Hand-over note, customer visit

The customer moulds small plastic toys and assembles them in its own hall. It wants a palm-sized, line-following toy car for children of six and up, sold as a set with a radio remote, a ball and a charging lead. Volume is 200,000 sets a year. The set should cost no more than 6.50 US dollars ex works.

What the car must do:
- Follow a black line 4 to 6 mm wide on white paper. The track sheets are already printed.
- Follow a ball or hand about 80 mm ahead, back away from a hand, and notice a hand held over the roof.
- Obey the remote at 10 m, forward, back and turning.
- Reach 0.5 m/s on a smooth floor and turn on the spot.
- Show tail lights and make engine sounds.

Limits:
- Car no larger than 100 x 70 x 65 mm and no heavier than 120 g.
- 3.7 V supply, 1.8 W average draw, 0.3 hours of play on a charge.
- Charging from any USB-A port. The car must not drive while it charges.
- The remote takes two AAA cells. Their compartment may open only with a tool, and its fastener must stay with the lid.

Use and abuse:
- Household floors, with dust and hair.
- The customer's test pulls on any wheel with 67 N, and twists one wheel against its neighbour on the same side with 0.34 N·m. Nothing may break or come off.

The factory:
- It has no paint line, yet the car will be sold in four body colours with dark windows.
- Line workers have electric screwdrivers. Soldering is done only at separate benches, never inside a half-built car.

---

Positions count from the floor between the four wheels: x across, nose toward −y, z up.

**1. What the turn on the spot costs**

Turning on the spot sets the drive torque. I take the full 120 g, a grip of 0.8, a 39 mm wheelbase and tyre centres 49.7 mm apart.
- If all grip resists sideways: 0.12 × 9.81 × 0.8 × 19.5 = 18.4 mN·m.
- Each side must push with 18.4 / 49.7 = 0.37 N. On a 17 mm tyre radius that is 6.3 mN·m.

The abuse test sets the strength: 67 N outward on a wheel, and 0.34 N·m between two wheels.

**2. Steer by speed, not by linkage**

Steered front wheels need a drive motor, a second actuator to steer, and a linkage. At 30° of lock they still turn on a radius of 39 / tan 30° = 68 mm, which is not on the spot. I drive each side with its own motor and let the tyres skid. This also serves the price. Both wheels of a side are driven, so the car turns about its middle.

**3. Forty to one, and still pushable**

A small brushed can motor gives 1.8 mN·m per ampere above its 0.035 A idle current. At 0.2 A, through a train that passes 60%, reaching 6.3 mN·m takes a ratio of at least 35.4.

A worm would do this in one stage, but it hardly back-drives. A child pushing the car would load its teeth. I use spur gears, 8:24, 9:30 and 8:32, which make 40:1 and let a pushed wheel turn the motor.
- Rated torque: (0.2 − 0.035) × 1.8 × 40 × 0.6 = 7.1 mN·m a side. At 0.35 A it is 13.6 mN·m.
- Free speed: 18,000 / 40 = 450 rpm, or 0.80 m/s on a 34 mm tyre.
- The controller holds the motors to 90% drive, for the sake of the average draw. That leaves 0.9 × 0.80 = 0.72 m/s and, at 0.9 × 0.35 = 0.315 A, a peak of 12.1 mN·m a side.

A 32-tooth idler sits between two 32-tooth axle gears, so both wheels turn the same way. Pinion, second gear and axle gears are acetal. First gear and idler are nylon, so unlike plastics run together.

**4. Two motors between two gear walls**

The tub is 23 mm wide and about 20 mm clear inside. Two motors end to end need 2 × 16.6 = 33.2 mm with their tags. Even a car 70 mm wide would give only about 30 mm. So the motors lie across the car, one behind the other, with pinions to opposite sides.

The right drive is the left one turned half round. One gear-cover mould and one set of gear moulds serve both sides, which the price asks for.

The cell stands on edge under the motors. Laid flat, it would cover 8.5 mm each side of the middle, where the deck's screw towers stand at 6.8 mm. Its pocket walls carry the motors 3.5 mm above it. One deck clamps motors and cell with two screws.

**5. A wheel that is twisted and pulled**

The twist runs from axle gear through idler to axle gear.
- Tooth force: 0.34 / 0.00975 = 35 N. The idler's gear pairs therefore get module 0.6 where the first two have 0.5, and the 32-tooth gears are 2.7 mm wide.
- Where one tooth carries alone, 0.76 mm above its 1.2 mm root: 6 × 35 × 0.76 / (2.7 × 1.2²) = 41 MPa.

The pull runs through a 2 mm screw into the axle gear's stub. The gear's collar then bears on the gear cover. Each axle lies midway between two cover screws, with a rib from screw to screw through its bearing.

**6. Seeing a line, a ball and a hand**

One sensor over the line cannot tell which side the car has left by. Two infrared pairs straddle it, 11 mm apart, just ahead of the front axle. Their 3 mm lenses leave 1 mm of white beside a 6 mm line. They sit 4.7 mm above the floor.

Two more pairs look forward through the grille, with a chassis rib between each emitter and receiver. One pair looks up through the roof. It stands on the main board, and funnels in the glazing gather the lenses as the shell comes down, so no wire runs to the shell.

**7. Charge or drive, never both**

The need is 1.8 × 0.3 = 0.54 W·h. A 300 mAh lithium polymer pouch holds 1.1 W·h, which leaves room for ageing and hard turns. The charger sits in the USB plug of the lead. The car's jack is in circuit only while the slide switch is off.

**8. Four colours without paint**

Painted windows are ruled out, so the shell is moulded in the body colour and one black glazing fills all its windows from inside. A thermoformed shell would have cheap tooling but no screw bosses. At 200,000 a year the injection mould is justified. Four screws from below hold the shell. A rib behind each sill stops 0.3 mm from a fin on the gear cover, which takes a sideways knock.

**9. No soldering in the car**

Six leads plug into the main board and the cell plugs into the tail board. Where neighbouring plugs have equal ways, one pair is black. All soldering for the car stays at the bench. The remote is different: its three cell contacts are soldered to the board once both are in the base, so its build has to pass a bench too.

**10. A remote without potentiometers**

Potentiometers would give proportional control at a higher price. Each of the two levers rocks on two dome switches instead, and the domes centre it. The battery door has two hooks and a captive M2 screw, whose nut is heat-staked into the base.

**Making**

- Shell, glazing, grille, bezel, chassis, deck, gear covers, wheels and the remote's housing, door, levers, paddles and keys: injection-moulded ABS. The chassis needs a slide for each gear wall. The shell needs one at nose and tail.
- Gears: injection-moulded acetal or nylon, gated away from running faces.
- Tyres: moulded TPE, stretched over the rims.
- Ball: blow-moulded HDPE.
- Boards: FR4, populated at the bench.
- Bought: motors, cell, speaker, switches, jack, optics, connectors, steel gear pins, screws, remote contacts and charging lead.

**Assembly**

1. Load cell, floor board, speaker, nose board and tail board into the chassis. Plug in the cell.
2. Press in the gear pins. Seat the motors with their pinions and leads.
3. Screw down the deck.
4. Load the gears, grease them and close each cover with four screws.
5. Screw down the main board and plug in six leads.
6. Glue glazing, grille and bezel into the shell. Lower it and drive four screws.
7. Fit tyres to wheels and screw on the wheels.
8. Build the remote, soldering its cell contacts at a bench, and pair it.

For service, four screws free the shell. The motors lie over both ends of the cell, and their pinions sit inside the gear cases. Changing the cell therefore means taking off the main board, deck, wheels, gear covers and motors, which I accept in a toy at this price. A gear cover opens once the shell and that side's wheels are off.

**Check against the brief**

- Size: met, 90 x 60 x 55 mm against 100 x 70 x 65 mm.
- Mass: met on an estimate of 100 g against 120 g. To be weighed.
- Speed: met by calculation, 0.72 m/s free. At 0.5 m/s, 12.1 × (1 − 0.5 / 0.72) = 3.7 mN·m a side is left. That pushes with over a third of the car's weight, far more than rolling drag.
- Turn on the spot: met by calculation, 7.1 against 6.3 mN·m. Grippier floors draw on the peak.
- Line: geometry met for 4 to 6 mm. Following is to be tested, since there are no encoders and speed is open loop.
- Ball, hand and roof sensing, and 10 m radio: to be tested.
- Lights and sound: met, two red lamps and a 20 mm speaker.
- Play time: 0.3 A·h / 0.46 A = 0.65 h by calculation. To be tested with hard turning.
- Average draw: not shown, and to be tested. At full drive, two motors at 0.2 A and 0.1 A for the rest would take 0.5 A at 3.7 V, or 1.85 W, just over the limit. At 90% drive it is 0.9 × 0.4 + 0.1 = 0.46 A, or 1.70 W, which costs some of the speed above 0.5 m/s. That is only 0.1 W under the limit, on assumed currents. If the car draws more, the drive has to be held lower still.
- USB charging: not shown on weak ports, and to be tested there. An unpowered hub may give only 100 mA, too little for a 150 mA charger. The lead's charger gives the cell 80 mA. With 10% tolerance and 5 mA allowed for its own circuit it draws 80 × 1.1 + 5 = 93 mA. Both allowances are guesses, so the lead's specification has to cap its input at 100 mA. A full charge takes at least 0.3 / 0.08 = 3.75 h instead of 2 h.
- No driving while charging: met by the circuit.
- 67 N pull: to be tested. I expect the bearing to lift about 0.3 mm. Only its stretch behind 0.7 mm flanges holds the tyre, which must be glued if it slips off.
- 0.34 N·m twist: to be tested. The teeth see 41 MPa, near the yield of the idler's nylon when moist, and the edges of the wheel's drive flats about 47 MPa, near the yield of ABS. Before release, the flats and the 32-tooth gears have to be made wider, or their plastics stronger.
- Dust and hair: to be tested. The gear cases are closed, but the stubs have no seals, and will need them if hair winds in.
- Remote's cells: met. Two AAA, a screwed door and a captive screw.
- Four colours, no paint, no soldering inside the car: met. The remote's cell contacts are soldered in its base, at a bench.
- Volume: not shown. Moulded housings, gears and wheels suit 200,000 sets a year, but cavities, cycle times and assembly stations have to be worked out.
- Price: not costed, and open until a costing shows 6.50 US dollars or less. Skid steering, shared gear moulds, motors without encoders and switch levers serve it.

There is no slip clutch. The shunt's limit of 0.39 A lies above the 0.35 A that a stalled motor draws, so the motor depends on the controller to switch it off after a second. If the controller hangs, the thermistor on the cell's protection board has to cut the current instead. With the controller hung, stalling both motors, and then only the front one, which lies at the cell's far end from that thermistor, must show that it does so before the cell overheats or the ABS under the motors softens, or else each motor needs its own thermal cut-out, at a price.

**Open points**

The model that follows has no thermal cut-out on either motor. The stall trial must be passed before the car is released. If it fails, the cut-outs' trip temperature, place and price have to be worked out first.

The model's drive flats and 32-tooth gears also still have to be made wider, or their plastics stronger, for the 0.34 N·m twist.

design.py (build123d, millimetres) builds the pieces and their assembly, and ends with product, the parts list, where each made piece names the folder of its shop programs. Its other words: bodies: what moves as one, the first standing still; joins: how the copies of a body hold; joints: a tree, each at 0 in the pose drawn; stops: copies that meet at the end of a range; couples: gears, screws, belts and cables; followers: pushed along until they touch; rolls: how it runs on the floor; cables: drawn only; order: each copy with the way it comes from, and how far; show: about six seconds of the product at work; set: formed after fitting; along: threaded on before the wire is fixed; beside: lies by the product; yearly: how many are made in a year; spec: the ratings, loads, sizes and flows of such a product; turn: leaves its place by turning; drives: what moves each axis. Part 1 of 3:

FILE: design.py
"""Line-following toy car with skid steering: x across, nose toward -y, origin on the floor between the four wheels."""
import functools
import math

from build123d import *


DRAFT = 0.6
LEAD = 0.3  # lead-in of bores and shaft ends
FIT = 0.1  # play a side between mouldings

# Wheels
WHEELBASE, AXLE_Z, HALF_WIDTH = 39, 17, 30
TYRE_D, TYRE_W, TYRE_SHOULDER, TYRE_X = 34, 9.7, 2.2, 20
TYRE_STRETCH = 0.7  # on the diameter
DISC_D, SEAT_D, RIM_WALL, FLANGE_W = 28, 26.6, 1.2, 0.9
WEB, RELIEF, RELIEF_SLOPE, RELIEF_BLEND = 1.3, 0.8, 15, 0.4
PETALS, PETAL = 5, [(4.6, 1.7), (8.4, 3.5), (11.7, 2.2)]  # along the radius and half width; a funnel lies between two petals
FUNNEL = [(5.1, 0.5), (8.7, 1), (11.4, 3.6)]
HUB_D, HUB_GROOVE_D, SCREW_POCKET_D, SCREW_POCKET = 7.2, 6.8, 4.4, 1.9
SPOKE_TURN = 48

# Shell. Its sections fan out from nose (-90 degrees) to tail (+90) about a spine at SPINE_Z, one row each 10 degrees.
WALL, SPINE_Z, SPINE_HALF, BLEND = 1.3, 8, 22, 0.6
FLANK, FLANK_LEAN, VALLEY_HALF = 28.8, 0.02, 24
BONNET_HALF, BONNET_FULLNESS, CABIN_SPAN = 23, 3, (-50, 70)
WINGS = [  # reach from the spine, fullness (2 is an ellipse), depth of the valley between the wings
    (25.5, 5.5, 0), (27, 6, 0), (30.5, 6.5, 0), (34, 7.5, 0), (38, 8, 2.5), (40.5, 8.5, 5), (40, 8.5, 6.5),
    (34, 8, 7), (27.5, 7, 7), (26.5, 6.5, 6.5), (30, 6, 6.5), (35.5, 6, 6.5), (40, 6, 6), (40.5, 6, 4),
    (37.5, 6, 1.5), (32, 5.5, 0), (27.5, 5, 0), (24.5, 4.5, 0), (21.5, 4, 0)]
BONNET = [(r,) for r in (4, 12.5, 24.5, 34, 40, 42, 40.5, 37.5, 34.5, 33, 33.5, 36.5, 40.5, 41.5, 39, 33, 23, 11, 4)]  # reach of bonnet and boot lid
CABIN = [  # half width, reach, fullness
    (24, 20, 3.5), (24, 25.5, 3.5), (24, 31, 3.5), (24, 36.5, 3.5), (24, 42, 3.5), (23.5, 47, 3), (23, 47.5, 3),
    (23, 46, 3.5), (23, 43, 3.5), (22.5, 40, 3.5), (22.5, 36, 3.5), (22.5, 31, 3.5), (22.5, 25, 3.5)]
ARCH_R, ARCH_LIFT = 17.7, 0.4  # a tyre grows 0.3 on its rim, and rises 0.3 in its bearings under load
SILL_Z, SILL_HALF, SILL_RIB_X, SILL_RIB, SILL_GAP = 12, 1.6, 24, 1.2, 0.3
NOSE_SKIRT_Z, NOSE_SKIRT_R, TAIL_SKIRT_Z, TAIL_SKIRT_R = 12.5, 11, 17, 5
MIRROR_Y = -6.9
MIRROR = [(32, 21.3, 6.2, 3), (37, 21.3, 5.8, 2.8), (39.5, 21.2, 5.1, 2.6), (41, 20.9, 3.8, 2.1), (41.8, 20.7, 1.8, 1)]  # z, x, width, thickness
# Windows in plan: half width and y at each corner, and the y that the lower edge bows out to
WINDSCREEN, WINDSCREEN_BOW = [(17.3, -12.8), (13.6, -3.6)], -14.7
REAR_WINDOW, REAR_WINDOW_BOW = [(13.4, 30.3), (11.2, 21)], 32.4
WINDOW_CORNER, WINDOW_Z = 1.8, 30
SIDE_WINDOW_Z, SIDE_WINDOW_SLANT, SIDE_WINDOW_IN = 47, 25, 13
SIDE_WINDOW_TOP = [(24, -6, 0), (16.2, -1.4, 9), (16.9, 13, 50), (20.1, 24, 0)]  # at that height, with the radius at each corner
SIDE_WINDOW_SILL = [(19.2, 22.4), (21.6, 8), (22.7, -5)]
PANE_SUNK, GLAZING = 0.35, 1.0
GLAZING_PLAN = [(9, -15.7), (18.5, -15), (23.4, -9), (23.5, -5), (23.1, 3), (21.9, 12), (20, 23.5), (14.4, 31.4), (7, 33.4)]
ROOF_EYES, ROOF_EYE_D = [(-4.1, 11.8), (4.1, 11.8)], 5.5
GRILLE_W, GRILLE_H, GRILLE_Z, GRILLE_SURROUND = 37, 7.6, 18.3, 0.7
GRILLE_BACK, GRILLE_FLANGE = -42.3, 0.8
LOBES_X, LOBE_D, LOBE_NECK = (8.5, 14.6), 5.8, 2.6
BEZEL_W, BEZEL_H, BEZEL_Z, BEZEL_FACE, BEZEL_BACK = 12, 8, 23, 43.5, 40.4
LAMP_X, LAMP_D, LAMP_RING_D = 9.8, 2, 4.4
PLUG_WAY = (9.4, 5.6)  # the jack for a 2.5 x 0.7 barrel plug lies behind this opening

# Screws for plastics
SCREW_D, PILOT_D, CLEAR_D, BOSS_D, HEAD_ROOM_D = 1.7, 1.35, 1.9, 3.7, 3.6
WHEEL_SCREW_D, WHEEL_PILOT_D = 2, 1.6
MAIN_SCREW_D, MAIN_PILOT_D, MAIN_CLEAR_D = 1.4, 1.1, 1.6
SHELL_SCREWS = [(-7.6, -31.9, 31), (7.6, -31.9, 31), (-15.6, 36.2, 26.5), (15.6, 36.2, 26.5)]  # x, y, z of the joint
TOWER_D, TOWER_FLOOR, TOWER_CUP = 5.9, 1.2, 0.8
DECK_SCREWS, DECK_SEAT_Z = [(6.8, -5), (-6.8, 5)], 34.8
MAIN_SCREWS = [(0, 0.6), (-1.9, 18.3)]

# Gear train of one side in (y, z): 8:24, 9:30, 8:32:32, which makes 40:1
MODULE, PRESSURE_ANGLE, BACKLASH = 0.5, 20, 0.1
PINION_TEETH, FIRST_TEETH, SECOND_TEETH, IDLER_TEETH, AXLE_TEETH = 8, (24, 9), (30, 8), 32, 32
SHIFT = 0.35  # plus on pinions, minus on their mates in the first two stages
AXLE_MODULE, AXLE_SHIFT = 0.6, 0.25
FIRST_RISE = 12  # degrees from the second gear up to the first
IDLER_AT = (0, AXLE_Z)
AXLES_AT = [(-WHEELBASE / 2, AXLE_Z), (WHEELBASE / 2, AXLE_Z)]
SECOND_AT = (0, AXLE_Z + AXLE_MODULE * ((IDLER_TEETH + SECOND_TEETH[1]) / 2 + AXLE_SHIFT + SHIFT))
FIRST_REACH = MODULE * (SECOND_TEETH[0] + FIRST_TEETH[1]) / 2
FIRST_AT = (FIRST_REACH * math.cos(math.radians(FIRST_RISE)), SECOND_AT[1] + FIRST_REACH * math.sin(math.radians(FIRST_RISE)))
MOTOR_AT = (FIRST_AT[0] + MODULE * (FIRST_TEETH[0] + PINION_TEETH) / 2, FIRST_AT[1])
PINS_AT = [IDLER_AT, SECOND_AT, FIRST_AT]
COVER_SCREW_R, COVER_SCREW_TILT = 13, 44  # each axle lies midway between two of the cover's screws
COVER_SCREWS = [(y + end * math.copysign(COVER_SCREW_R, y) * math.cos(math.radians(COVER_SCREW_TILT)), z + end * COVER_SCREW_R * math.sin(math.radians(COVER_SCREW_TILT)))
                for y, z in AXLES_AT for end in (1, -1)]
CASE_X = 11.5  # outer face of the chassis wall; the heights below count from it
INNER_ROW, OUTER_ROW = (0.3, 3), (3.4, 5.3)
GATE_R, GATE_WAY, GATE_ROOM = 2.7, 1.4, 0.6  # the scar of a gear's gate runs on this radius, with so much room across and before it
CASE_LOW, CASE_HIGH, COVER_WALL, COVER_BOSS, TIP_ROOM = 3.4, 5.6, 1.1, 7.7, 0.5
COVER_RIB, COVER_RIB_TOP, SCREW_WELL_D = 1.4, 7.4, 5.6
PIN_D, PIN_L, PIN_SUNK, KNURL_D, KNURL_L, GEAR_BORE, GEAR_HUB_D = 1.5, 10, 3.2, 1.6, 2.6, 1.7, 3.6
INNER_JOURNAL_D, STUB_D, STUB_FLATS, JOURNAL_PLAY, STUB_PILOT = 3.6, 4.6, 3.7, 0.2, 5.6  # the stub as it leaves the cover
STUB_END = HALF_WIDTH - SCREW_POCKET - WEB - CASE_X

# N20 size motor
MOTOR_D, MOTOR_FLATS, MOTOR_L, MOTOR_BOSS_D, MOTOR_BOSS, MOTOR_X = 12, 10, 15, 4, 0.8, 10.25
SHAFT_D, SHAFT_L, PINION_PRESS, TAG_SPAN, TAG_L = 1, 4, 0.06, 8, 1.6

# Chassis
FLOOR_Z, FLOOR, BAY_HALF, TUB_END, APRON_HALF = 4.7, 1.2, 10.1, 32.2, 18.9
KEEL = [(-44.9, 12.5), (-29.5, FLOOR_Z), (31, FLOOR_Z), (41.5, 15.5)]  # underside from nose to tail
NOSE_RIM_Z, TAIL_RIM_Z, APRON_BOW, RIB = 13.7, 18, 0.9, 1.0
CELL_L, CELL_H, CELL_T, CELL_GUARD = 30, 17, 7, (4, 2, 14)  # pouch 701730, and the protection board on its rear end
FOAM, CUSHION, CUSHION_SQUEEZE = (20, 12, 1), 2, 0.6
POCKET_HALF, POCKET_END, CELL_Y, CELL_LEAD_Z, CELL_NOTCH = 4.1, 17, -1.4, 20, 3
SPEAKER_D, SPEAKER_RIM, MAGNET_D, MAGNET_H, SPEAKER_Y = 20, 2, 11, 1.5, 22.7
SOUND_SLOT, SOUND_ROWS, SOUND_PITCH, SOUND_COUNT = (1.3, 2.4), (20.5, 29), 2.5, 5
FLOOR_EYES = [(x, y) for x in (-5.5, 5.5) for y in (-22.4, -26.6)]
FLOOR_SCREW = (0, -25.5)
BAFFLE_X, BAFFLE_Z, TAIL_RIB_X, TAIL_RIB_Z = sum(LOBES_X) / 2, 22, 6.8, 25.5
GUIDE_PLAY = 0.15  # beside each edge of an upright board
DECK_Z, DECK, DECK_HALF, DECK_END = MOTOR_AT[1] + MOTOR_FLATS / 2, 1.2, 10.1, 24.8
SADDLE_X, WEB_X, CROSS_RIB_Y, WIRE_WAY_X = 6.2, 2, 9.5, 4.4

# Boards (x0, x1, y0, y1; on the upright ones y is the height) and their parts
BOARD = 1.0
MAIN_BOARD, MAIN_Z, MAIN_CORNER = (-15, 15, -8, 21.5), 39.9, 2.5
NOSE_BOARD, NOSE_Y = (-17.5, 17.5, 14, 29), -35.9
TAIL_BOARD, TAIL_Y = (-12.2, 12.2, 14.5, 32), 34.6
FLOOR_BOARD, FLOOR_BOARD_Z = (-9.4, 9.4, -28.4, -19.2), 9.9
ROOF_SEAT_Z, SPACER_D, SPACER_L = 48.2, 4, 7  # the roof's optics stand on the main board, and the glazing comes down over them
LENS_D, LENS_H, LENS_FLANGE_D, LEG_PITCH, LEG, LEG_HOLE, LEG_PROUD = 3, 5.2, 3.8, 2.54, 0.45, 0.8, 0.7
LAMP_STANDOFF = 1
JACK, SWITCH, SWITCH_Z, SWITCH_THROW, KNOB = (5, 5, 5.6), (8.6, 4.2, 4.2), 18.2, 2, (1.5, 7.2)
PITCH, SOCKET_H, SOCKET_LYING, SOCKET_UPRIGHT, PLUG_IN, PLUG_OUT = 1.25, 3.4, 5.5, 4.2, 2.8, 1.2  # Molex PicoBlade
SOCKET_PIN_D, SOCKET_PIN_L, SOCKET_HOLE_D, PINS_BEHIND, PINS_ASIDE = 0.35, 2.3, 0.5, 4.45, 0.45
SOCKETS = {"nose": (-7.6, -1, 4), "floor": (0.4, -1, 4), "right motor": (7.5, -1, 2),  # on the main board: x, front (-1) or rear (+1) edge, ways
           "left motor": (-7.5, 1, 2), "speaker": (3.4, 1, 2), "tail": (9.4, 1, 3)}
CELL_SOCKET = (-7.5, 28.7)
WIRE_D, WIRE_PITCH = 0.6, 1.4
NOSE_PADS, FLOOR_PADS, TAIL_PADS = (0, 26.8, 4), (0, -20.8, 4), (7.6, 29.6, 3)  # x, y, number of wires
AERIAL_PAD = (-13, 16)

# Remote, face up with its keys toward -y
REMOTE_L, REMOTE_W, REMOTE_H, REMOTE_SIDE, REMOTE_CORNER, REMOTE_EDGE = 105, 50, 23, 87, 9, 4.5
REMOTE_WALL, REMOTE_SPLIT, REMOTE_DRAFT = 1.5, 10, 2
SIDE_RECESS = (20, 0.6, 8)  # in the far side of the base: length, depth, height
LEVERS = {"steering": (-17, 5.5, 0), "throttle": (29.5, 5.5, 90)}  # x, y, and how it is turned
MOUND, MOUND_RISE, LEVER_R, LEVER_W, LEVER_CROWN = (29, 15.4), 3, 10, 9, 6
PADDLE, PADDLE_Z, STEM = (7, 20, 8.5), 7.5, (3.8, 6, 5.5)
KEY, KEY_PROUD, KEYS = (8.4, 6.2), 0.9, [(-26 + 11.8 * k, -16) for k in range(4)]
INDICATOR = (3.5, 6.5)
REMOTE_SCREWS = [(x, y, 12) for x in (-44.5, 44.5) for y in (-12, 12)]
REMOTE_BOARD, REMOTE_BOARD_Z, REMOTE_BOARD_SCREWS, REMOTE_AERIAL_PAD = (-40, 40, -21, 18), 13.5, [(-34, 13), (33, -13)], (16, 15)
PUSH, PUSH_H, PUSH_TRAVEL, PLUNGER_D = 6, 3.7, 1.3, 3  # the switch makes at 1.0, and the rest is overtravel
TRUNNION_D, TRUNNION_AT, STAY_D, STAY_HOLE_D, NUB_R = 3, 6.2, 2.4, 3, 1.15
STAY_WING = 6  # two crossed ribs on each stay carry the board beside the levers' switches
NUB_AT, STOP_AT, CASE_RELIEF = 3.5, 8.5, 0.8
LEVER_SWING = round(math.degrees(math.asin(PUSH_TRAVEL / NUB_AT)), 1)  # a lever swings until its nub has pressed the switch home
STOP_SWING = 26  # pushed harder, the housing gives until the rocker lands on a post of the base, which spares the switch
AAA_D, AAA_L, AAA_Z, AAA_PITCH = 10.3, 44.3, 6.8, 11
BAY_AT, BAY, BAY_TOP, CONTACT, CONTACT_T, PIP, TAB_W, TAB_HOLE_D = (-8, -7), (50.6, 22.2), 12.3, 8.6, 0.3, 1.8, 1.6, 1.8
CONTACT_SUNK, CONTACT_SLOT = 1.6, 0.5
SHOULDER, SHOULDER_GAP, POLE_MARK = 0.4, 4.3, (5, 1, 0.25)  # shoulders stand proud of each plus pip, and keep a reversed cell off it
DOOR_ENDS, DOOR_W, DOOR_T, DOOR_SCREW_X = (-30, 33), 25, 2.7, 29.2  # from the bay's middle
HOOK, HOOKS_Y, NAIL_NOTCH, NAIL_LIP = (2.2, 5), (-7.5, 7.5), (2, 8), (0.8, 1.1)
DOOR_SCREW_D, DOOR_SCREW_L, DOOR_THREAD_L, WAIST_D, DOOR_HEAD, DOOR_HOLE_D = 2, 6, 2.4, 1.4, (3.5, 1.3), 1.6  # the thread stays behind the door's hole
NUT_AF, NUT_H, NUT_Z, NUT_PRESS = 4, 1.6, 5.2, 0.06
NUT_RIM, NUT_LIP, NUT_LIP_D = 1.2, 0.8, 2.5  # the pocket's rim above the nut, and the lip that it is heat-staked to

# Ball and charging lead
BALL_D, BALL_WALL, BLOW_HOLE_D, BALL_SEAM = 70, 0.8, 2.4, (0.6, 0.15)
GRIP_DOTS, GRIP_DOT_PITCH = 12, 2
CHARGER, CHARGER_NECK, USB_A, CORD_D = (17, 33, 9), (8.5, 16, 6.5), (12, 15, 4.5), 1.8  # USB-A plug shell
BARREL_D, BARREL_L, GRIP_D, GRIP_L = 2.5, 9.5, 5.5, 18

NOSE_EYES = [(s * x, GRILLE_Z) for s in (-1, 1) for x in LOBES_X]
LAMPS = [(-LAMP_X, BEZEL_Z), (LAMP_X, BEZEL_Z)]
FLOOR_TOP = FLOOR_Z + FLOOR
CRADLE_Z = MOTOR_AT[1] - MOTOR_FLATS / 2
PLUNGER_Z = REMOTE_BOARD_Z + BOARD + PUSH_H + PUSH_TRAVEL
PIVOT_Z = PLUNGER_Z + NUB_R
LEVER_PLACES = [Pos(x, y, PIVOT_Z) * Rot(0, 0, turn) for x, y, turn in LEVERS.values()]
LEVER_SWITCHES = [tuple((place * Pos(s * NUB_AT, 0)).position)[:2] for place in LEVER_PLACES for s in (-1, 1)]
STAYS = [tuple((place * Pos(0, s * TRUNNION_AT)).position)[:2] for place in LEVER_PLACES for s in (-1, 1)]
LEVER_STOPS = [tuple((place * Pos(s * STOP_AT, 0)).position)[:2] for place in LEVER_PLACES for s in (-1, 1)]
CONTACT_PLACES = {"+": (1, -1), "-": (1, 1), "-+": (-1, 0)}  # the bay's end, and the row
CONTACT_TABS = [(BAY_AT[0] + end * (BAY[0] - CONTACT_T) / 2, BAY_AT[1] + row * AAA_PITCH / 2) for end, row in CONTACT_PLACES.values()]
DOOR_SCREW = (BAY_AT[0] + DOOR_SCREW_X, BAY_AT[1])
CUSHION_Z = FLOOR_TOP + CELL_H
SLOPE = math.tan(math.radians(DRAFT))
UP, DOWN, BASE = (0, 0, 1), (0, 0, -1), (Align.CENTER, Align.CENTER, Align.MIN)


# ---------------------------------------------------------------- features that many pieces share
def post(x, y, root, tip, d):
    """A round post, d across at its tip and drafted toward its root."""
    height = abs(tip - root)
    return Solid.make_cone(d / 2 + height * SLOPE, d / 2, height, Plane((x, y, root), z_dir=UP if tip > root else DOWN))


def rib(x0, x1, y0, y1, root, tip):
    """A rib with this outline at its tip, drafted toward its root."""
    grow = 2 * abs(tip - root) * SLOPE
    foot = Face.make_rect(abs(x1 - x0) + grow, abs(y1 - y0) + grow, Plane(((x0 + x1) / 2, (y0 + y1) / 2, root), x_dir=(1, 0, 0), z_dir=UP if tip > root else DOWN))
    return Solid.extrude_taper(foot, (0, 0, tip - root), DRAFT)


def rod(at, way, d, length):
    return Solid.make_cylinder(d / 2, length, Plane(at, z_dir=way))


def bore(at, way, d, depth, lead=LEAD):
    """A hole with a lead-in at its mouth."""
    return rod(at, way, d, depth).fuse(Solid.make_cone(d / 2 + lead, d / 2, lead, Plane(at, z_dir=way)))


def cored(at, way, d, depth, lead=LEAD):
    """A drafted hole, d across at its far end, with a lead-in at its mouth."""
    mouth = d / 2 + depth * SLOPE
    return Solid.make_cone(mouth, d / 2, depth, Plane(at, z_dir=way)).fuse(Solid.make_cone(mouth + lead, mouth - 0.05, lead + 0.05, Plane(at, z_dir=way)))


def prism(sketch, plane, start, end):
    """The sketch, laid on the plane and drawn along its normal from start to end."""
    return Compound([Solid.extrude(plane.offset(start) * face, plane.z_dir * (end - start)) for face in sketch.faces()])


def polygon(points):
    with BuildSketch() as outline:
        Polygon(*points, align=None)
    return outline.sketch


def belt(circles, grow=0):
    """The outline of a belt laid anticlockwise round circles ((x, y), r)."""
    discs = [(Vector(at), r + grow) for at, r in circles]
    normals = [(b - a).normalized().rotate(Axis.Z, -math.degrees(math.acos((p - q) / (b - a).length))) for (a, p), (b, q) in zip(discs, discs[1:] + discs[:1])]
    with BuildSketch() as outline:
        with BuildLine():
            for k, (at, r) in enumerate(discs):
                before, after, (to, r_to) = normals[k - 1], normals[k], discs[(k + 1) % len(discs)]
                TangentArc(at + before * r, at + after * r, tangent=before.rotate(Axis.Z, 90))
                Line(at + after * r, to + after * r_to)
        make_face()
    return outline.sketch


# ---------------------------------------------------------------- the skin
def faired(rows, span, tilt):
    """The sizes at this tilt, on the smooth curve that the rows steer."""
    u = min(max((tilt - span[0]) / (span[1] - span[0]), 0), 1) * (len(rows) - 1)
    k = min(int(u), len(rows) - 2)
    f = u - k
    rows = [[2 * a - b for a, b in zip(*rows[:2])], *rows, [2 * b - a for a, b in zip(*rows[-2:])]]
    weights = ((1 - f) ** 3, 3 * f ** 3 - 6 * f * f + 4, -3 * f ** 3 + 3 * f * f + 3 * f + 1, f ** 3)
    return [sum(w * v for w, v in zip(weights, column)) / 6 for column in zip(*rows[k:k + 4])]


def skin_point(tilt, angle):
    """A point of the section at this tilt: wings, bonnet or cabin, whichever stands furthest out, blended in the creases."""
    across, out = math.cos(math.radians(angle)), math.sin(math.radians(angle))

    def oval(half, reach, fullness, lean=0):
        return (((abs(across) + lean * out) / half) ** fullness + (out / reach) ** fullness) ** (-1 / fullness)

    reach, fullness, valley = faired(WINGS, (-90, 90), tilt)
    r = oval(FLANK, reach, fullness, FLANK_LEAN)
    r -= valley * (1 - min(abs(r * across) / VALLEY_HALF, 1) ** 2) ** 2
    for other in (oval(BONNET_HALF, *faired(BONNET, (-90, 90), tilt), BONNET_FULLNESS), oval(*faired(CABIN, CABIN_SPAN, tilt))):
        r = (r + other + math.hypot(r - other, BLEND)) / 2
    return Vector(r * across, SPINE_HALF * tilt / 90 + r * out * math.sin(math.radians(tilt)), SPINE_Z + r * out * math.cos(math.radians(tilt)))


HALF_SECTION = [4, 10, 16, 22, 27, 31, *(34 + 1.5 * k for k in range(28)), 76.5, 79, 82, 86]
SECTION = [*HALF_SECTION, 90, *(180 - a for a in reversed(HALF_SECTION))]


@functools.cache
def sections():
    """Each section's points with their normals."""
    def normal(t, a):
        return (skin_point(t + 0.6, a) - skin_point(t - 0.6, a)).cross(skin_point(t, a + 0.6) - skin_point(t, a - 0.6)).normalized()
    return [[(skin_point(t, a), normal(t, a)) for a in SECTION] for t in (1.5 * k for k in range(-59, 60))]


@functools.cache
def skin(depth):
    """The body as one loft, this deep under the outer surface."""
    rows = [[p - n * depth for p, n in row] for row in sections()]
    for end in (0, -1):
        rows[end] = [Vector(p.X, p.Y, SPINE_Z) for p in rows[end]]
    return Solid.make_loft([Wire([Edge.make_spline(row, parameters=SECTION), Edge.make_line(row[-1], row[0])]) for row in rows])


def above_skirt():
    """All that lies above the shell's lower edge: skirts, wheel arches and sills."""
    with BuildSketch() as side:
        with BuildLine():
            for s, z, r in ((-1, NOSE_SKIRT_Z, NOSE_SKIRT_R), (1, TAIL_SKIRT_Z, TAIL_SKIRT_R)):
                axle, rise = Vector(s * WHEELBASE / 2, AXLE_Z + ARCH_LIFT), z + r - AXLE_Z - ARCH_LIFT
                centre = axle + Vector(s * math.sqrt((ARCH_R + r) ** 2 - rise ** 2), rise)
                meet, waist = axle + (centre - axle).normalized() * ARCH_R, axle + Vector(-s * ARCH_R, 0).rotate(Axis.Z, -3 * s)
                Polyline((s * 70, 80), (s * 70, z), (centre.X, z))
                TangentArc((centre.X, z), meet, tangent=(-s, 0))
                ThreePointArc(meet, axle + Vector(0, ARCH_R), waist)
                Line(waist, (s * SILL_HALF, SILL_Z))
            Line((-SILL_HALF, SILL_Z), (SILL_HALF, SILL_Z))
            Line((-70, 80), (70, 80))
        make_face()
    return prism(side.sketch, Plane.YZ, -55, 55)


def windows(inset=0):
    """The four windows, drafted, and the two roof holes."""
    panes = []
    for (low, high), bow in ((WINDSCREEN, WINDSCREEN_BOW), (REAR_WINDOW, REAR_WINDOW_BOW)):
        with BuildSketch() as pane:
            with BuildLine():
                ThreePointArc((-low[0], low[1]), (0, bow), low)
                Polyline(low, high, (-high[0], high[1]), (-low[0], low[1]))
            make_face()
            fillet(pane.vertices(), WINDOW_CORNER)
        panes.append(pane.face())
    rear, _, front = SIDE_WINDOW_SILL
    with BuildSketch() as pane:
        with BuildLine():
            Polyline(front, (SIDE_WINDOW_IN, front[1]), (SIDE_WINDOW_IN, rear[1]), rear)
            ThreePointArc(*SIDE_WINDOW_SILL)
        make_face()
        fillet(pane.vertices(), 0.7)
    panes.append(pane.face())
    *plugs, side = [Solid.make_loft([Pos(0, 0, WINDOW_Z + rise) * pane.outer_wire().offset_2d(0.05 - inset - rise * SLOPE) for rise in (0, 26)], ruled=True) for pane in panes]
    # the upper edge of a side window is cut on the slant, which keeps both shell and pane from a feather edge
    with BuildSketch() as arch:
        Polygon(*[(x, y) for x, y, _ in SIDE_WINDOW_TOP], (40, 24), (40, -6), align=None)
        for x, y, radius in SIDE_WINDOW_TOP[1:-1]:
            fillet(arch.vertices().sort_by_distance((x, y, 0))[0], radius)
    slant = Vector(math.tan(math.radians(SIDE_WINDOW_SLANT)), 0, 1)
    side &= Solid.extrude(Pos(Vector(1.5 * inset, 0, SIDE_WINDOW_Z) - slant * 20) * arch.face(), slant * 32)
    return [*plugs, side.solid(), side.solid().mirror(Plane.YZ), *(rod((*at, WINDOW_Z), UP, ROOF_EYE_D - 2 * inset, 30) for at in ROOF_EYES)]


def grille_slot(grow, start=-70, end=-38):
    with BuildSketch() as slot:
        with Locations((0, GRILLE_Z)):
            SlotOverall(GRILLE_W + 2 * grow, GRILLE_H + 2 * grow)
    return prism(slot.sketch, Plane.XZ, -end, -start)


def bezel_slot(grow, start=36, end=70):
    with BuildSketch() as slot:
        with Locations((0, BEZEL_Z)):
            RectangleRounded(BEZEL_W + 2 * grow, BEZEL_H + 2 * grow, 0.7 + grow)
    return prism(slot.sketch, Plane.XZ, -end, -start)


def mirrors():
    with BuildPart() as fin:
        for z, x, width, thickness in MIRROR:
            with BuildSketch(Plane.XY.offset(z)):
                with Locations((-x, MIRROR_Y)):
                    Ellipse(width / 2, thickness / 2)
        loft()
    return [fin.solid(), fin.solid().mirror(Plane.YZ)]


def end_openings(s):
    """What is cut through the nose (-1) or the tail (+1): the openings, and the shallow steps round them."""
    if s < 0:
        return [grille_slot(0), grille_slot(GRILLE_SURROUND) - skin(PANE_SUNK)]
    return [bezel_slot(0), *(rod((x, 36, z), (0, 1, 0), LAMP_D, 34) for x, z in LAMPS), *(rod((x, 36, z), (0, 1, 0), LAMP_RING_D, 34) - skin(PANE_SUNK) for x, z in LAMPS)]


@functools.cache
def shell_room():
    """The room in the shell, with its screw bosses, a rib behind each sill and the rib that holds the nose board down."""
    with BuildPart() as room:
        add(skin(WALL))
        for x, y, z in SHELL_SCREWS:
            add(post(x, y, 57, z, BOSS_D) - cored((x, y, z), UP, PILOT_D - 0.05, 4.6, 0.2), mode=Mode.SUBTRACT)
        add([rib(s * SILL_RIB_X, s * FLANK, -SILL_RIB / 2, SILL_RIB / 2, 36, SILL_Z + 1) for s in (-1, 1)], mode=Mode.SUBTRACT)
        add(rib(-RIB / 2, RIB / 2, NOSE_Y - 3, NOSE_Y + 2, 42, NOSE_BOARD[3] + FIT), mode=Mode.SUBTRACT)
    return room.part


@functools.cache
def shell_outside():
    with BuildPart() as body:
        add(skin(0))
        add(mirrors())
    return body.part


def make_shell():
    with BuildPart() as shell:
        add(shell_outside())
        add(above_skirt(), mode=Mode.INTERSECT)
        add(shell_room(), mode=Mode.SUBTRACT)
        add(windows(), mode=Mode.SUBTRACT)
        for opening in end_openings(-1) + end_openings(1):
            add(opening, mode=Mode.SUBTRACT)
    return shell.part


@functools.cache
def glazing_outside():
    """The glazing as if solid: a flange that lies under the shell, with the panes and two collars standing on it."""
    plan = polygon(GLAZING_PLAN + [(-x, y) for x, y in reversed(GLAZING_PLAN)])
    with BuildPart() as body:
        add(skin(WALL + FIT) & Solid.extrude_taper(Plane.XY.offset(WINDOW_Z - 1) * plan.face(), (0, 0, 30), DRAFT))
        add(skin(PANE_SUNK) & Compound(windows(FIT)))
    return body.part


def glazing_holes():
    """Seats for the roof's emitter and receiver, with funnels that gather them as the shell comes down."""
    return [post(x, y, ROOF_SEAT_Z, ROOF_SEAT_Z + 8, LENS_D + FIT).fuse(bore((x, y, ROOF_SEAT_Z), UP, LENS_FLANGE_D + 2 * FIT, 1.1, 0.5)) for x, y in ROOF_EYES]


@functools.cache
def glazing_room():
    with BuildPart() as room:
        add(skin(WALL + FIT + GLAZING))
        add([post(x, y, 55, ROOF_SEAT_Z, 6.2) for x, y in ROOF_EYES], mode=Mode.SUBTRACT)
    return room.part


def make_glazing():
    with BuildPart() as glazing:
        add(glazing_outside())
        add(glazing_room(), mode=Mode.SUBTRACT)
        add(glazing_holes(), mode=Mode.SUBTRACT)
    return glazing.part


def grille_core():
    """The hollow behind the grille's middle."""
    return Solid.make_box(8.6, 2, GRILLE_H - 2.4, Plane((-4.3, GRILLE_BACK - 2, GRILLE_Z - GRILLE_H / 2 + 1.2)))


def make_grille():
    with BuildPart() as grille:
        with BuildSketch(Plane.XZ.offset(-GRILLE_BACK), mode=Mode.PRIVATE) as back:
            with Locations((0, GRILLE_Z)):
                SlotOverall(GRILLE_W - FIT, GRILLE_H - FIT)
        add(skin(0.1) & extrude(Plane.XZ.offset(-GRILLE_BACK) * back.sketch_local, 5, taper=DRAFT, mode=Mode.PRIVATE))
        add(skin(WALL + 0.03) & grille_slot(GRILLE_FLANGE, end=GRILLE_BACK))
        # two double lobes; each lobe narrows to a stop in front of its lens
        for x, z in NOSE_EYES:
            add(Solid.make_cone(LOBE_D / 2 - 0.5, LOBE_D / 2, 3, Plane((x, GRILLE_BACK - RIB, z), z_dir=(0, -1, 0))), mode=Mode.SUBTRACT)
            add(rod((x, GRILLE_BACK, z), (0, -1, 0), LENS_D + 0.6, 5), mode=Mode.SUBTRACT)
        with BuildSketch(Plane.XZ.offset(RIB - GRILLE_BACK)):
            with Locations((-BAFFLE_X, GRILLE_Z), (BAFFLE_X, GRILLE_Z)):
                Rectangle(LOBE_D, LOBE_NECK)
        extrude(amount=5, mode=Mode.SUBTRACT)
        add(grille_core(), mode=Mode.SUBTRACT)
    return grille.part


def make_bezel():
    with BuildPart() as bezel:
        add(bezel_slot(-FIT, BEZEL_BACK, BEZEL_FACE))
        chamfer(bezel.edges().group_by(Axis.Y)[-1], 0.15)
        add(skin(WALL + 0.03) & bezel_slot(GRILLE_FLANGE, BEZEL_BACK))
        with BuildSketch(Plane.XZ.offset(-BEZEL_BACK)):
            with Locations((0, BEZEL_Z)):
                RectangleRounded(*PLUG_WAY, 1)
        extrude(amount=BEZEL_BACK - BEZEL_FACE, mode=Mode.SUBTRACT)
    return bezel.part


# ---------------------------------------------------------------- wheels
def wheel_pocket(corners, rounding):
    """A sunk field of the wheel's face, with sloping sides and rounded corners."""
    with BuildPart() as pocket:
        with BuildSketch() as plan:
            Polygon(*[(r, -w) for r, w in corners], *reversed(corners), align=None)
            fillet(plan.vertices().group_by(Axis.X)[0], min(rounding, corners[0][1] - 0.05))
            fillet([v for v in plan.vertices() if v.X == corners[1][0]], 2 * rounding + 1)
            fillet([v for v in plan.vertices() if v.X == corners[2][0] and abs(v.Y) == corners[2][1]], rounding)
        extrude(amount=-RELIEF, taper=RELIEF_SLOPE)
    return pocket.part


def make_wheel():
    """The face lies at z = 0 and looks up."""
    back, seat = TYRE_X - HALF_WIDTH, -SCREW_POCKET - WEB
    with BuildPart() as wheel:
        with BuildSketch(Plane.XZ) as section:
            Polygon((SCREW_POCKET_D / 2, 0), (SCREW_POCKET_D / 2, -SCREW_POCKET), (WHEEL_SCREW_D / 2 + FIT, -SCREW_POCKET), (WHEEL_SCREW_D / 2 + FIT, back + 0.4),
                    (HUB_D / 2 - 0.15, back + 0.4), (HUB_D / 2, -RELIEF - WEB), (SEAT_D / 2 - RIM_WALL - 0.15, -RELIEF - WEB), (SEAT_D / 2 - RIM_WALL, back),
                    (DISC_D / 2, back), (DISC_D / 2, back + FLANGE_W), (SEAT_D / 2, back + FLANGE_W), (SEAT_D / 2, -FLANGE_W - FIT), (DISC_D / 2, -FLANGE_W - FIT),
                    (DISC_D / 2, 0), align=None)
            fillet([v for v in section.vertices() if abs(v.Y) < 0.01], RELIEF_BLEND)
            with Locations((HUB_GROOVE_D / 2, 0.45), (DISC_D / 2 - 1, 0.55)):
                Circle(0.65, mode=Mode.SUBTRACT)
        revolve(axis=Axis.Z)
        # five petals, and between them five twin spokes
        petal, funnel = wheel_pocket(PETAL, 1), wheel_pocket(FUNNEL, 0.45)
        with PolarLocations(0, PETALS):
            add(petal, mode=Mode.SUBTRACT)
        with PolarLocations(0, PETALS, 180 / PETALS):
            add(funnel, mode=Mode.SUBTRACT)
        # socket with two flats for the stub
        with BuildSketch(Plane.XY.offset(back + 0.4)):
            Circle(STUB_D / 2 + 0.05)
            Rectangle(STUB_FLATS + 0.1, STUB_D + 1, mode=Mode.INTERSECT)
        extrude(amount=seat - back - 0.4, taper=DRAFT, mode=Mode.SUBTRACT)
        with Locations((0, 0, back + 0.4)):
            Cone(STUB_D / 2 + 0.35, STUB_FLATS / 2, 0.6, align=BASE, mode=Mode.SUBTRACT)
    return wheel.part


def make_tyre():
    """A smooth tyre; its bead lies between the wheel's flanges. The inner side is at z = 0."""
    bead, lip = (SEAT_D - TYRE_STRETCH) / 2, DISC_D / 2
    top = HALF_WIDTH - TYRE_X - FLANGE_W - FIT
    with BuildPart() as tyre:
        with BuildSketch(Plane.XZ) as section:
            Polygon((lip, 0), (TYRE_D / 2, 0), (TYRE_D / 2, TYRE_W), (lip, TYRE_W), (lip, top), (bead, top), (bead, FLANGE_W), (lip, FLANGE_W), align=None)
            tread = section.vertices().group_by(Axis.X)[-1].sort_by(Axis.Y)
            fillet(tread[-1], TYRE_SHOULDER)
            fillet(section.vertices().group_by(Axis.X)[-1].sort_by(Axis.Y)[0], TYRE_SHOULDER / 2)
        revolve(axis=Axis.Z)
    return tyre.part


# ---------------------------------------------------------------- gears; z = 0 is the chassis wall
def tip_radius(teeth, shift, module=MODULE):
    return module * (teeth / 2 + shift + (1 if teeth > 12 else 0.8))


def toothed(teeth, shift, module):
    """An involute spur gear with round roots and one tooth on +x."""
    alpha, pitch = math.radians(PRESSURE_ANGLE), module * teeth / 2
    base, root, tip = pitch * math.cos(alpha), pitch + module * (shift - 1.25), tip_radius(teeth, shift, module)
    half = (module * (math.pi / 2 + 2 * shift * math.tan(alpha)) - BACKLASH / 2) / 2 / pitch + math.tan(alpha) - alpha

    def flank(r):
        roll = math.acos(min(base / r, 1))
        return half - math.tan(roll) + roll

    def polar(r, a):
        return r * math.cos(a), r * math.sin(a)

    foot, step = root + 0.25 * module, 2 * math.pi / teeth
    radii = [foot + (tip - foot) * k / 4 for k in range(5)]
    edges = []
    for a in (k * step for k in range(teeth)):
        rising, falling = [polar(r, a - flank(r)) for r in radii], [polar(r, a + flank(r)) for r in reversed(radii)]
        edges += [Edge.make_spline([Vector(p) for p in rising]), Edge.make_line(rising[-1], falling[0]), Edge.make_spline([Vector(p) for p in falling]),
                  Edge.make_three_point_arc(falling[-1], polar(root, a + step / 2), polar(foot, a + step - flank(foot)))]
    return Face(Wire(edges))


def teeth_row(teeth, shift, z0, z1, module=MODULE):
    return prism(toothed(teeth, shift, module), Plane.XY, z0, z1)


def web_recesses(teeth, shift, row, hub_d, module=MODULE):
    """Both faces of a large gear are sunk between hub and rim."""
    with BuildSketch() as ring:
        Circle(tip_radius(teeth, shift, module) - 5 * module)
        Circle(hub_d / 2, mode=Mode.SUBTRACT)
    return [prism(ring.sketch, Plane.XY, row[0], row[0] + 0.5), prism(ring.sketch, Plane.XY, row[1] - 0.5, row[1])]


def make_pinion():
    with BuildPart() as pinion:
        add(teeth_row(PINION_TEETH, SHIFT, 2 * FIT, INNER_ROW[1] + FIT))
        add(bore((0, 0, 2 * FIT), UP, SHAFT_D - PINION_PRESS, 3, 0.2), mode=Mode.SUBTRACT)
    return pinion.part


def make_first_gear():
    with BuildPart() as gear:
        add(teeth_row(FIRST_TEETH[0], -SHIFT, GATE_ROOM, INNER_ROW[1]))
        add(teeth_row(FIRST_TEETH[1], SHIFT, INNER_ROW[1], CASE_HIGH - FIT))
        add(bore((0, 0, GATE_ROOM), UP, GEAR_BORE, CASE_HIGH), mode=Mode.SUBTRACT)
    return gear.part


def make_second_gear():
    with BuildPart() as gear:
        add(teeth_row(SECOND_TEETH[0], -SHIFT, *OUTER_ROW))
        add(web_recesses(SECOND_TEETH[0], -SHIFT, OUTER_ROW, 2 * GEAR_HUB_D)[1], mode=Mode.SUBTRACT)
        add(teeth_row(SECOND_TEETH[1], SHIFT, FIT, OUTER_ROW[0], AXLE_MODULE))
        add(rod((0, 0, CASE_HIGH - FIT), DOWN, 2 * GATE_R + 1, 1))
        add(bore((0, 0, FIT), UP, GEAR_BORE, CASE_HIGH), mode=Mode.SUBTRACT)
    return gear.part


def make_idler():
    with BuildPart() as gear:
        add(teeth_row(IDLER_TEETH, AXLE_SHIFT, *INNER_ROW, AXLE_MODULE))
        add(web_recesses(IDLER_TEETH, AXLE_SHIFT, INNER_ROW, GEAR_HUB_D + 0.6, AXLE_MODULE), mode=Mode.SUBTRACT)
        add(rod((0, 0, FIT), UP, GEAR_HUB_D + 0.6, CASE_LOW - 2 * FIT))
        add(rod((0, 0, CASE_LOW - FIT), DOWN, 2 * GATE_R + 1, 1))
        add(bore((0, 0, FIT), UP, GEAR_BORE, CASE_LOW), mode=Mode.SUBTRACT)
    return gear.part


def make_axle_gear():
    """The gear with its stub: a journal each side, then two flats for the wheel."""
    inner_end, collar_d, flats_z = BAY_HALF - CASE_X - 0.2, STUB_D + 1.4, COVER_BOSS + 0.4
    root, tip = (STUB_D / 2 + (COVER_BOSS - z) * SLOPE for z in (CASE_LOW - FIT, STUB_END - LEAD))
    with BuildPart() as gear:
        add(teeth_row(AXLE_TEETH, AXLE_SHIFT, *INNER_ROW, AXLE_MODULE))
        add(web_recesses(AXLE_TEETH, AXLE_SHIFT, INNER_ROW, collar_d, AXLE_MODULE), mode=Mode.SUBTRACT)
        with BuildSketch(Plane.XZ):
            Polygon((0, inner_end), (INNER_JOURNAL_D / 2 - LEAD / 2, inner_end), (INNER_JOURNAL_D / 2, inner_end + LEAD), (INNER_JOURNAL_D / 2, FIT), (collar_d / 2, FIT),
                    (collar_d / 2, CASE_LOW - FIT), (root, CASE_LOW - FIT), (tip, STUB_END - LEAD), (tip - LEAD, STUB_END), (0, STUB_END), align=None)
        revolve(axis=Axis.Z)
        add([rib(s * STUB_FLATS / 2, s * STUB_D, -STUB_D, STUB_D, STUB_END, flats_z) for s in (-1, 1)], mode=Mode.SUBTRACT)
        add(cored((0, 0, STUB_END), DOWN, WHEEL_PILOT_D, STUB_PILOT, 0.1), mode=Mode.SUBTRACT)
        add(post(0, 0, inner_end, STUB_END - STUB_PILOT, WHEEL_PILOT_D), mode=Mode.SUBTRACT)
    return gear.part


# ---------------------------------------------------------------- chassis, gear covers and deck
CASE = [*((at, tip_radius(AXLE_TEETH, AXLE_SHIFT, AXLE_MODULE) + TIP_ROOM) for at in AXLES_AT), (COVER_SCREWS[2], BOSS_D / 2 + FIT), (MOTOR_AT, tip_radius(PINION_TEETH, SHIFT) + TIP_ROOM),
        (FIRST_AT, tip_radius(FIRST_TEETH[0], -SHIFT) + TIP_ROOM), (SECOND_AT, tip_radius(SECOND_TEETH[0], -SHIFT) + TIP_ROOM + 0.4), (COVER_SCREWS[0], BOSS_D / 2 + FIT)]
BULGE = [(SECOND_AT, tip_radius(SECOND_TEETH[0], -SHIFT) + TIP_ROOM), (FIRST_AT, tip_radius(FIRST_TEETH[1], SHIFT) + TIP_ROOM + 0.2)]
GATE_GROOVES = [(*IDLER_AT, CASE_LOW), (*SECOND_AT, CASE_HIGH)]


def make_gear_cover():
    with BuildPart() as cover:
        extrude(belt(CASE, COVER_WALL), CASE_LOW + COVER_WALL, taper=1)
        extrude(Plane.XY.offset(CASE_LOW) * belt(BULGE, COVER_WALL), CASE_HIGH + COVER_WALL - CASE_LOW, taper=1)
        add([post(*at, CASE_LOW, COVER_BOSS, STUB_D + JOURNAL_PLAY + 2 * COVER_WALL) for at in AXLES_AT])
        add([post(*at, CASE_LOW, COVER_BOSS, PIN_D + 1.8) for at in PINS_AT])
        add([post(x, y, z, z + GATE_ROOM + COVER_WALL, 2 * GATE_R + GATE_WAY + 2 * COVER_WALL) for x, y, z in GATE_GROOVES])
        for at in AXLES_AT:
            with Locations(Pos(*at) * Rot(0, 0, math.copysign(COVER_SCREW_TILT, at[0]))):
                add(rib(-COVER_SCREW_R, COVER_SCREW_R, -COVER_RIB / 2, COVER_RIB / 2, CASE_LOW, COVER_RIB_TOP))
        add([post(*at, CASE_LOW, COVER_RIB_TOP, SCREW_WELL_D) for at in COVER_SCREWS])
        add([cored((*at, COVER_RIB_TOP), DOWN, HEAD_ROOM_D, COVER_RIB_TOP - CASE_LOW - COVER_WALL, 0.2) for at in COVER_SCREWS], mode=Mode.SUBTRACT)
        # the fin that the shell's sill lands on when it is knocked
        add(rib(-SILL_RIB / 2, SILL_RIB / 2, SILL_Z + 1, AXLE_Z - 1.2, CASE_LOW, SILL_RIB_X - SILL_GAP - CASE_X))
        extrude(belt(CASE), CASE_LOW, taper=1, mode=Mode.SUBTRACT)
        extrude(Plane.XY.offset(CASE_LOW) * belt(BULGE), CASE_HIGH - CASE_LOW, taper=1, mode=Mode.SUBTRACT)
        add([cored((*at, CASE_LOW), UP, STUB_D + JOURNAL_PLAY, COVER_BOSS - CASE_LOW) for at in AXLES_AT], mode=Mode.SUBTRACT)
        for at, mouth in zip(PINS_AT, (CASE_LOW, CASE_HIGH, CASE_HIGH)):
            add(cored((*at, mouth), UP, PIN_D + FIT, PIN_L - PIN_SUNK + 2 * FIT - mouth), mode=Mode.SUBTRACT)
        add([rod(at, UP, 2 * GATE_R + GATE_WAY, GATE_ROOM) - rod(at, UP, 2 * GATE_R - GATE_WAY, GATE_ROOM) for at in GATE_GROOVES], mode=Mode.SUBTRACT)
        add([rod((*at, 0), UP, CLEAR_D, COVER_BOSS) for at in COVER_SCREWS], mode=Mode.SUBTRACT)
    return cover.part


def under_keel(lift=0):
    """All that lies under the chassis floor; with a lift, under the floor's upper side."""
    nose, fore, aft, tail = (Vector(p) for p in KEEL)
    fore, aft = fore + Vector(0.25 * lift, lift), aft + Vector(-0.4 * lift, lift)
    nose, tail = nose + Vector(0, 1.1 * lift), tail + Vector(0, 1.45 * lift)
    return prism(polygon([(-70, -20), (70, -20), (70, tail.Y), tail, aft, fore, nose, (-70, nose.Y)]), Plane.YZ, -45, 45)


def apron_plan(s, inset=0):
    """The tray under the nose (-1) or the tail (+1), in plan."""
    end, half, start = abs(KEEL[0 if s < 0 else -1][0]) - inset, APRON_HALF - inset, TUB_END + inset
    with BuildSketch() as plan:
        with BuildLine():
            Polyline((-half, end - APRON_BOW), (-half, start + 0.4), (-CASE_X, start), (CASE_X, start), (half, start + 0.4), (half, end - APRON_BOW))
            ThreePointArc((half, end - APRON_BOW), (0, end), (-half, end - APRON_BOW))
        make_face()
    return plan.face().rotate(Axis.Z, 90 - 90 * s)


def wall_holes():
    """The left wall's holes: two stub bearings, three pin seats, four screw pilots."""
    inward = (-1, 0, 0)
    return [*(bore((CASE_X, *at), inward, INNER_JOURNAL_D + JOURNAL_PLAY, CASE_X - BAY_HALF) for at in AXLES_AT),
            *(bore((CASE_X + proud, *at), inward, PIN_D, PIN_SUNK + proud) for at, proud in zip(PINS_AT, (0, 0, GATE_ROOM - FIT))),
            *(bore((CASE_X + CASE_LOW, *at), inward, PILOT_D, CASE_X + CASE_LOW - BAY_HALF) for at in COVER_SCREWS)]


def tower_bores():
    """The wells that the shell's screws go up, and the hollows of the deck's towers."""
    return [*(post(x, y, 0, z - TOWER_FLOOR, HEAD_ROOM_D) for x, y, z in SHELL_SCREWS), *(post(x, y, 0, DECK_SEAT_Z - 8, 2) for x, y in DECK_SCREWS)]


def half_turn(shapes):
    """The left side's features and their twins on the right."""
    return [shape.rotate(Axis.Z, angle) for shape in shapes for angle in (0, 180)]

def make_chassis():
    top, shoulder = MAIN_Z - 0.3, (MOTOR_AT[0] + 3.5, MOTOR_AT[1] + 3.8)
    wall_side = [(TUB_END + 1, 0), (TUB_END + 1, NOSE_RIM_Z), (TUB_END, 28), shoulder, (12.5, top)]
    with BuildPart() as chassis:
        # the tub: two walls and the floor, with a tray at each end
        add(prism(polygon(wall_side + [(-y, z) for y, z in reversed(wall_side)]), Plane.YZ, -CASE_X, CASE_X))
        rooms = [prism(polygon([(-BAY_HALF, FLOOR_TOP), (BAY_HALF, FLOOR_TOP), (BAY_HALF + 40 * SLOPE, FLOOR_TOP + 40), (-BAY_HALF - 40 * SLOPE, FLOOR_TOP + 40)]), Plane.XZ, -TUB_END - 2, TUB_END + 2)]
        for s, rim in ((-1, NOSE_RIM_Z), (1, TAIL_RIM_Z)):
            extrude(Plane.XY.offset(FLOOR_Z) * apron_plan(s), rim - FLOOR_Z, dir=UP, taper=DRAFT)
            rooms.append(Solid.extrude_taper(Plane.XY.offset(rim) * apron_plan(s, FLOOR), (0, 0, FLOOR_Z - rim), DRAFT))
        for room in rooms:
            add(room - under_keel(FLOOR), mode=Mode.SUBTRACT)
        # the cell's pocket, whose walls carry the motors well above the cell; its lead leaves by a notch in the rear wall
        add(rib(-POCKET_HALF - 1.2, POCKET_HALF + 1.2, -POCKET_END - 1.2, POCKET_END + 1.2, FLOOR_Z, CRADLE_Z))
        add(rib(-POCKET_HALF, POCKET_HALF, -POCKET_END, POCKET_END, CRADLE_Z, FLOOR_TOP), mode=Mode.SUBTRACT)
        add(rib(-CELL_NOTCH / 2, CELL_NOTCH / 2, POCKET_END - 1, POCKET_END + 2, CRADLE_Z, CELL_LEAD_Z - 1.5), mode=Mode.SUBTRACT)
        # ribs behind the gear pins, the boss that the first gear runs on, bosses for the covers, towers for deck and shell
        add(half_turn([rib(CASE_X - PIN_SUNK - 0.9, CASE_X - 0.6, y - 1.6, y + 1.6, FLOOR_Z, z + 1.7) for y, z in (SECOND_AT, FIRST_AT)]))
        add(half_turn([rod((CASE_X, *FIRST_AT), (1, 0, 0), GEAR_HUB_D, GATE_ROOM - FIT)]))
        add(half_turn([Solid.make_cone(BOSS_D / 2, BOSS_D / 2 - 0.1, CASE_LOW, Plane((CASE_X, *at), z_dir=(1, 0, 0))) for at in COVER_SCREWS]))
        add([post(x, y, FLOOR_Z, DECK_SEAT_Z, 4.2) for x, y in DECK_SCREWS])
        add([rib(math.copysign(POCKET_HALF + 0.9, x), math.copysign(CASE_X - 0.6, x), y - 0.7, y + 0.7, FLOOR_Z, CRADLE_Z) for x, y in DECK_SCREWS])
        add([post(x, y, FLOOR_Z, z + TOWER_CUP, TOWER_D) for x, y, z in SHELL_SCREWS])
        # shrouds and boss of the floor board
        add([post(x, y, FLOOR_Z, FLOOR_BOARD_Z - 1.1, LENS_D + 2.2) for x, y in FLOOR_EYES])
        add(post(*FLOOR_SCREW, FLOOR_Z, FLOOR_BOARD_Z, BOSS_D))
        for s in (-1, 1):
            # speaker guides, light baffle and guide of the nose board, rib and guide of the tail board
            for y in (SPEAKER_Y - 0.2 - RIB, SPEAKER_Y + SPEAKER_RIM + 0.2):
                add(rib(s * 8, s * (CASE_X - 0.6), y, y + RIB, FLOOR_Z, 18))
            add(rib(s * BAFFLE_X - RIB / 2, s * BAFFLE_X + RIB / 2, GRILLE_BACK + 0.2, -TUB_END - 0.6, FLOOR_Z, BAFFLE_Z))
            add(rib(s * (NOSE_BOARD[1] + GUIDE_PLAY), s * (APRON_HALF - 0.3), NOSE_Y - 2.5, NOSE_Y + 1.5, FLOOR_Z, GRILLE_Z))
            add(rib(s * TAIL_RIB_X - RIB / 2, s * TAIL_RIB_X + RIB / 2, TAIL_Y - 7, BEZEL_BACK - 0.4, FLOOR_Z, TAIL_RIB_Z))
            add(rib(s * (TAIL_BOARD[1] + GUIDE_PLAY), s * SHELL_SCREWS[-1][0], TAIL_Y - BOARD - 0.5, SHELL_SCREWS[-1][1], FLOOR_Z, TAIL_RIM_Z))
        for (x0, x1, z0, _), y in ((NOSE_BOARD, NOSE_Y), (TAIL_BOARD, TAIL_Y)):
            add(rib(x0 + 1, x1 - 1, y - BOARD - FIT, y + FIT, 26, z0), mode=Mode.SUBTRACT)
        add(under_keel(), mode=Mode.SUBTRACT)
        # holes, and the notches that the motors' noses drop into
        add(half_turn(wall_holes()), mode=Mode.SUBTRACT)
        with BuildSketch(mode=Mode.PRIVATE) as notch:
            with Locations(MOTOR_AT):
                Circle(seat := MOTOR_BOSS_D / 2 + 0.03)
                Polygon((-seat, 0), (seat, 0), (seat + 0.4, 8), (-seat - 0.4, 8), align=None)
        add(half_turn([prism(notch.sketch, Plane.YZ, BAY_HALF, CASE_X)]), mode=Mode.SUBTRACT)
        add(tower_bores(), mode=Mode.SUBTRACT)
        for x, y, z in SHELL_SCREWS:
            add([rod((x, y, 0), UP, CLEAR_D, z), bore((x, y, z + TOWER_CUP), DOWN, BOSS_D + 2 * FIT, TOWER_CUP, 0.2)], mode=Mode.SUBTRACT)
        add([bore((x, y, DECK_SEAT_Z), DOWN, PILOT_D, 6.8) for x, y in DECK_SCREWS], mode=Mode.SUBTRACT)
        add(bore((*FLOOR_SCREW, FLOOR_BOARD_Z), DOWN, PILOT_D, 6), mode=Mode.SUBTRACT)
        add([post(x, y, FLOOR_BOARD_Z, 4, LENS_D + FIT) for x, y in FLOOR_EYES], mode=Mode.SUBTRACT)
        for y in SOUND_ROWS:
            with BuildSketch(Plane((0, y, FLOOR_Z))):
                with GridLocations(SOUND_PITCH, 0, SOUND_COUNT, 1):
                    SlotOverall(*reversed(SOUND_SLOT), rotation=90)
            extrude(amount=FLOOR, mode=Mode.SUBTRACT)
        half, y = (KNOB[0] + SWITCH_THROW) / 2 + 0.3, TAIL_Y + SWITCH[2] / 2
        add(rib(-half, half, y - 1.1, y + 1.1, 15, 6), mode=Mode.SUBTRACT)
    return chassis.part


def motor_section(grow=0):
    with BuildSketch() as section:
        Circle(MOTOR_D / 2 + grow)
        Rectangle(MOTOR_D + 1, MOTOR_FLATS, mode=Mode.INTERSECT)
    return section.sketch


def make_deck():
    """Holds the cell, both motors, the speaker and the tail board down, and carries the main board."""
    y0, y1, end = MOTOR_AT[0] - MOTOR_D / 2 - 1.2, DECK_END, MOTOR_X - MOTOR_L
    with BuildPart() as deck:
        with BuildSketch(Plane.XY.offset(DECK_Z)):
            Rectangle(2 * DECK_HALF, 2 * DECK_END)
            for s in (-1, 1):  # ways for the motors' leads, with the tongue that stops each motor endwise
                with Locations((s * (DECK_HALF + WIRE_WAY_X) / 2, -s * (y0 + y1) / 2)):
                    Rectangle(DECK_HALF - WIRE_WAY_X, y1 - y0, mode=Mode.SUBTRACT)
            with Locations(*[(s * (end - 0.1), s * MOTOR_AT[0]) for s in (-1, 1)]):
                Rectangle(2 * RIB + 0.2, 3.6)
            with Locations((0, (y1 + TAIL_Y + 1.2) / 2)):
                Rectangle(4, TAIL_Y + 1.2 - y1)
        extrude(amount=DECK)
        motor = prism(Pos(*MOTOR_AT) * motor_section(0.05), Plane.YZ, end, MOTOR_X)
        add(half_turn([rib(SADDLE_X - RIB / 2, SADDLE_X + RIB / 2, y0 + 0.1, y1 - 0.1, DECK_Z, MOTOR_AT[1]) - motor]))
        # two webs stiffen the deck from motor to motor, and with two cross ribs press on the cell's cushion
        foot, clear = CUSHION_Z + CUSHION - CUSHION_SQUEEZE, rib(-DECK_HALF, DECK_HALF, y0 + 0.9, y1 + 1, FLOOR_TOP, MOTOR_AT[1])
        add(half_turn([rib(WEB_X - RIB / 2, WEB_X + RIB / 2, 0.1 - y1, y1 - 0.1, DECK_Z, foot) - half_turn([motor, clear]),
                       rib(-CELL_T / 2, CELL_T / 2, CROSS_RIB_Y - RIB / 2, CROSS_RIB_Y + RIB / 2, DECK_Z, foot)]))
        add(half_turn([rib(end - FIT - RIB, end - FIT, MOTOR_AT[0] - 1.6, MOTOR_AT[0] + 1.6, DECK_Z, MOTOR_AT[1] + MOTOR_BOSS_D / 2 + 0.3)]))
        add(rib(-WEB_X, WEB_X, SPEAKER_Y + 1, SPEAKER_Y + SPEAKER_RIM, DECK_Z, FLOOR_TOP + SPEAKER_D + FIT))
        add(rib(-RIB / 2, RIB / 2, TAIL_Y - BOARD - 1.1, TAIL_Y + 1.1, DECK_Z, TAIL_BOARD[3] - 1))
        add(rib(-2, 2, TAIL_Y - BOARD - FIT, TAIL_Y + FIT, TAIL_BOARD[3] - 1, TAIL_BOARD[3] + FIT), mode=Mode.SUBTRACT)
        for x, y in DECK_SCREWS:
            add(post(x, y, DECK_Z, DECK_SEAT_Z, HEAD_ROOM_D + 2))
            add([bore((x, y, DECK_Z + DECK), DOWN, HEAD_ROOM_D, DECK_Z + DECK - DECK_SEAT_Z - FLOOR), rod((x, y, DECK_SEAT_Z), UP, CLEAR_D, 2)], mode=Mode.SUBTRACT)
        add([post(x, y, DECK_Z + DECK, MAIN_Z, BOSS_D) for x, y in MAIN_SCREWS])
        add([post(s * (DECK_HALF - 1.2), y, DECK_Z + DECK, MAIN_Z, 1.6) for s, y in ((-1, -7), (1, -0.5), (1, 8), (-1, 9), (1, 20))])
        add([bore((x, y, MAIN_Z), DOWN, MAIN_PILOT_D, MAIN_Z - DECK_Z, 0.2) for x, y in MAIN_SCREWS], mode=Mode.SUBTRACT)
    return deck.part
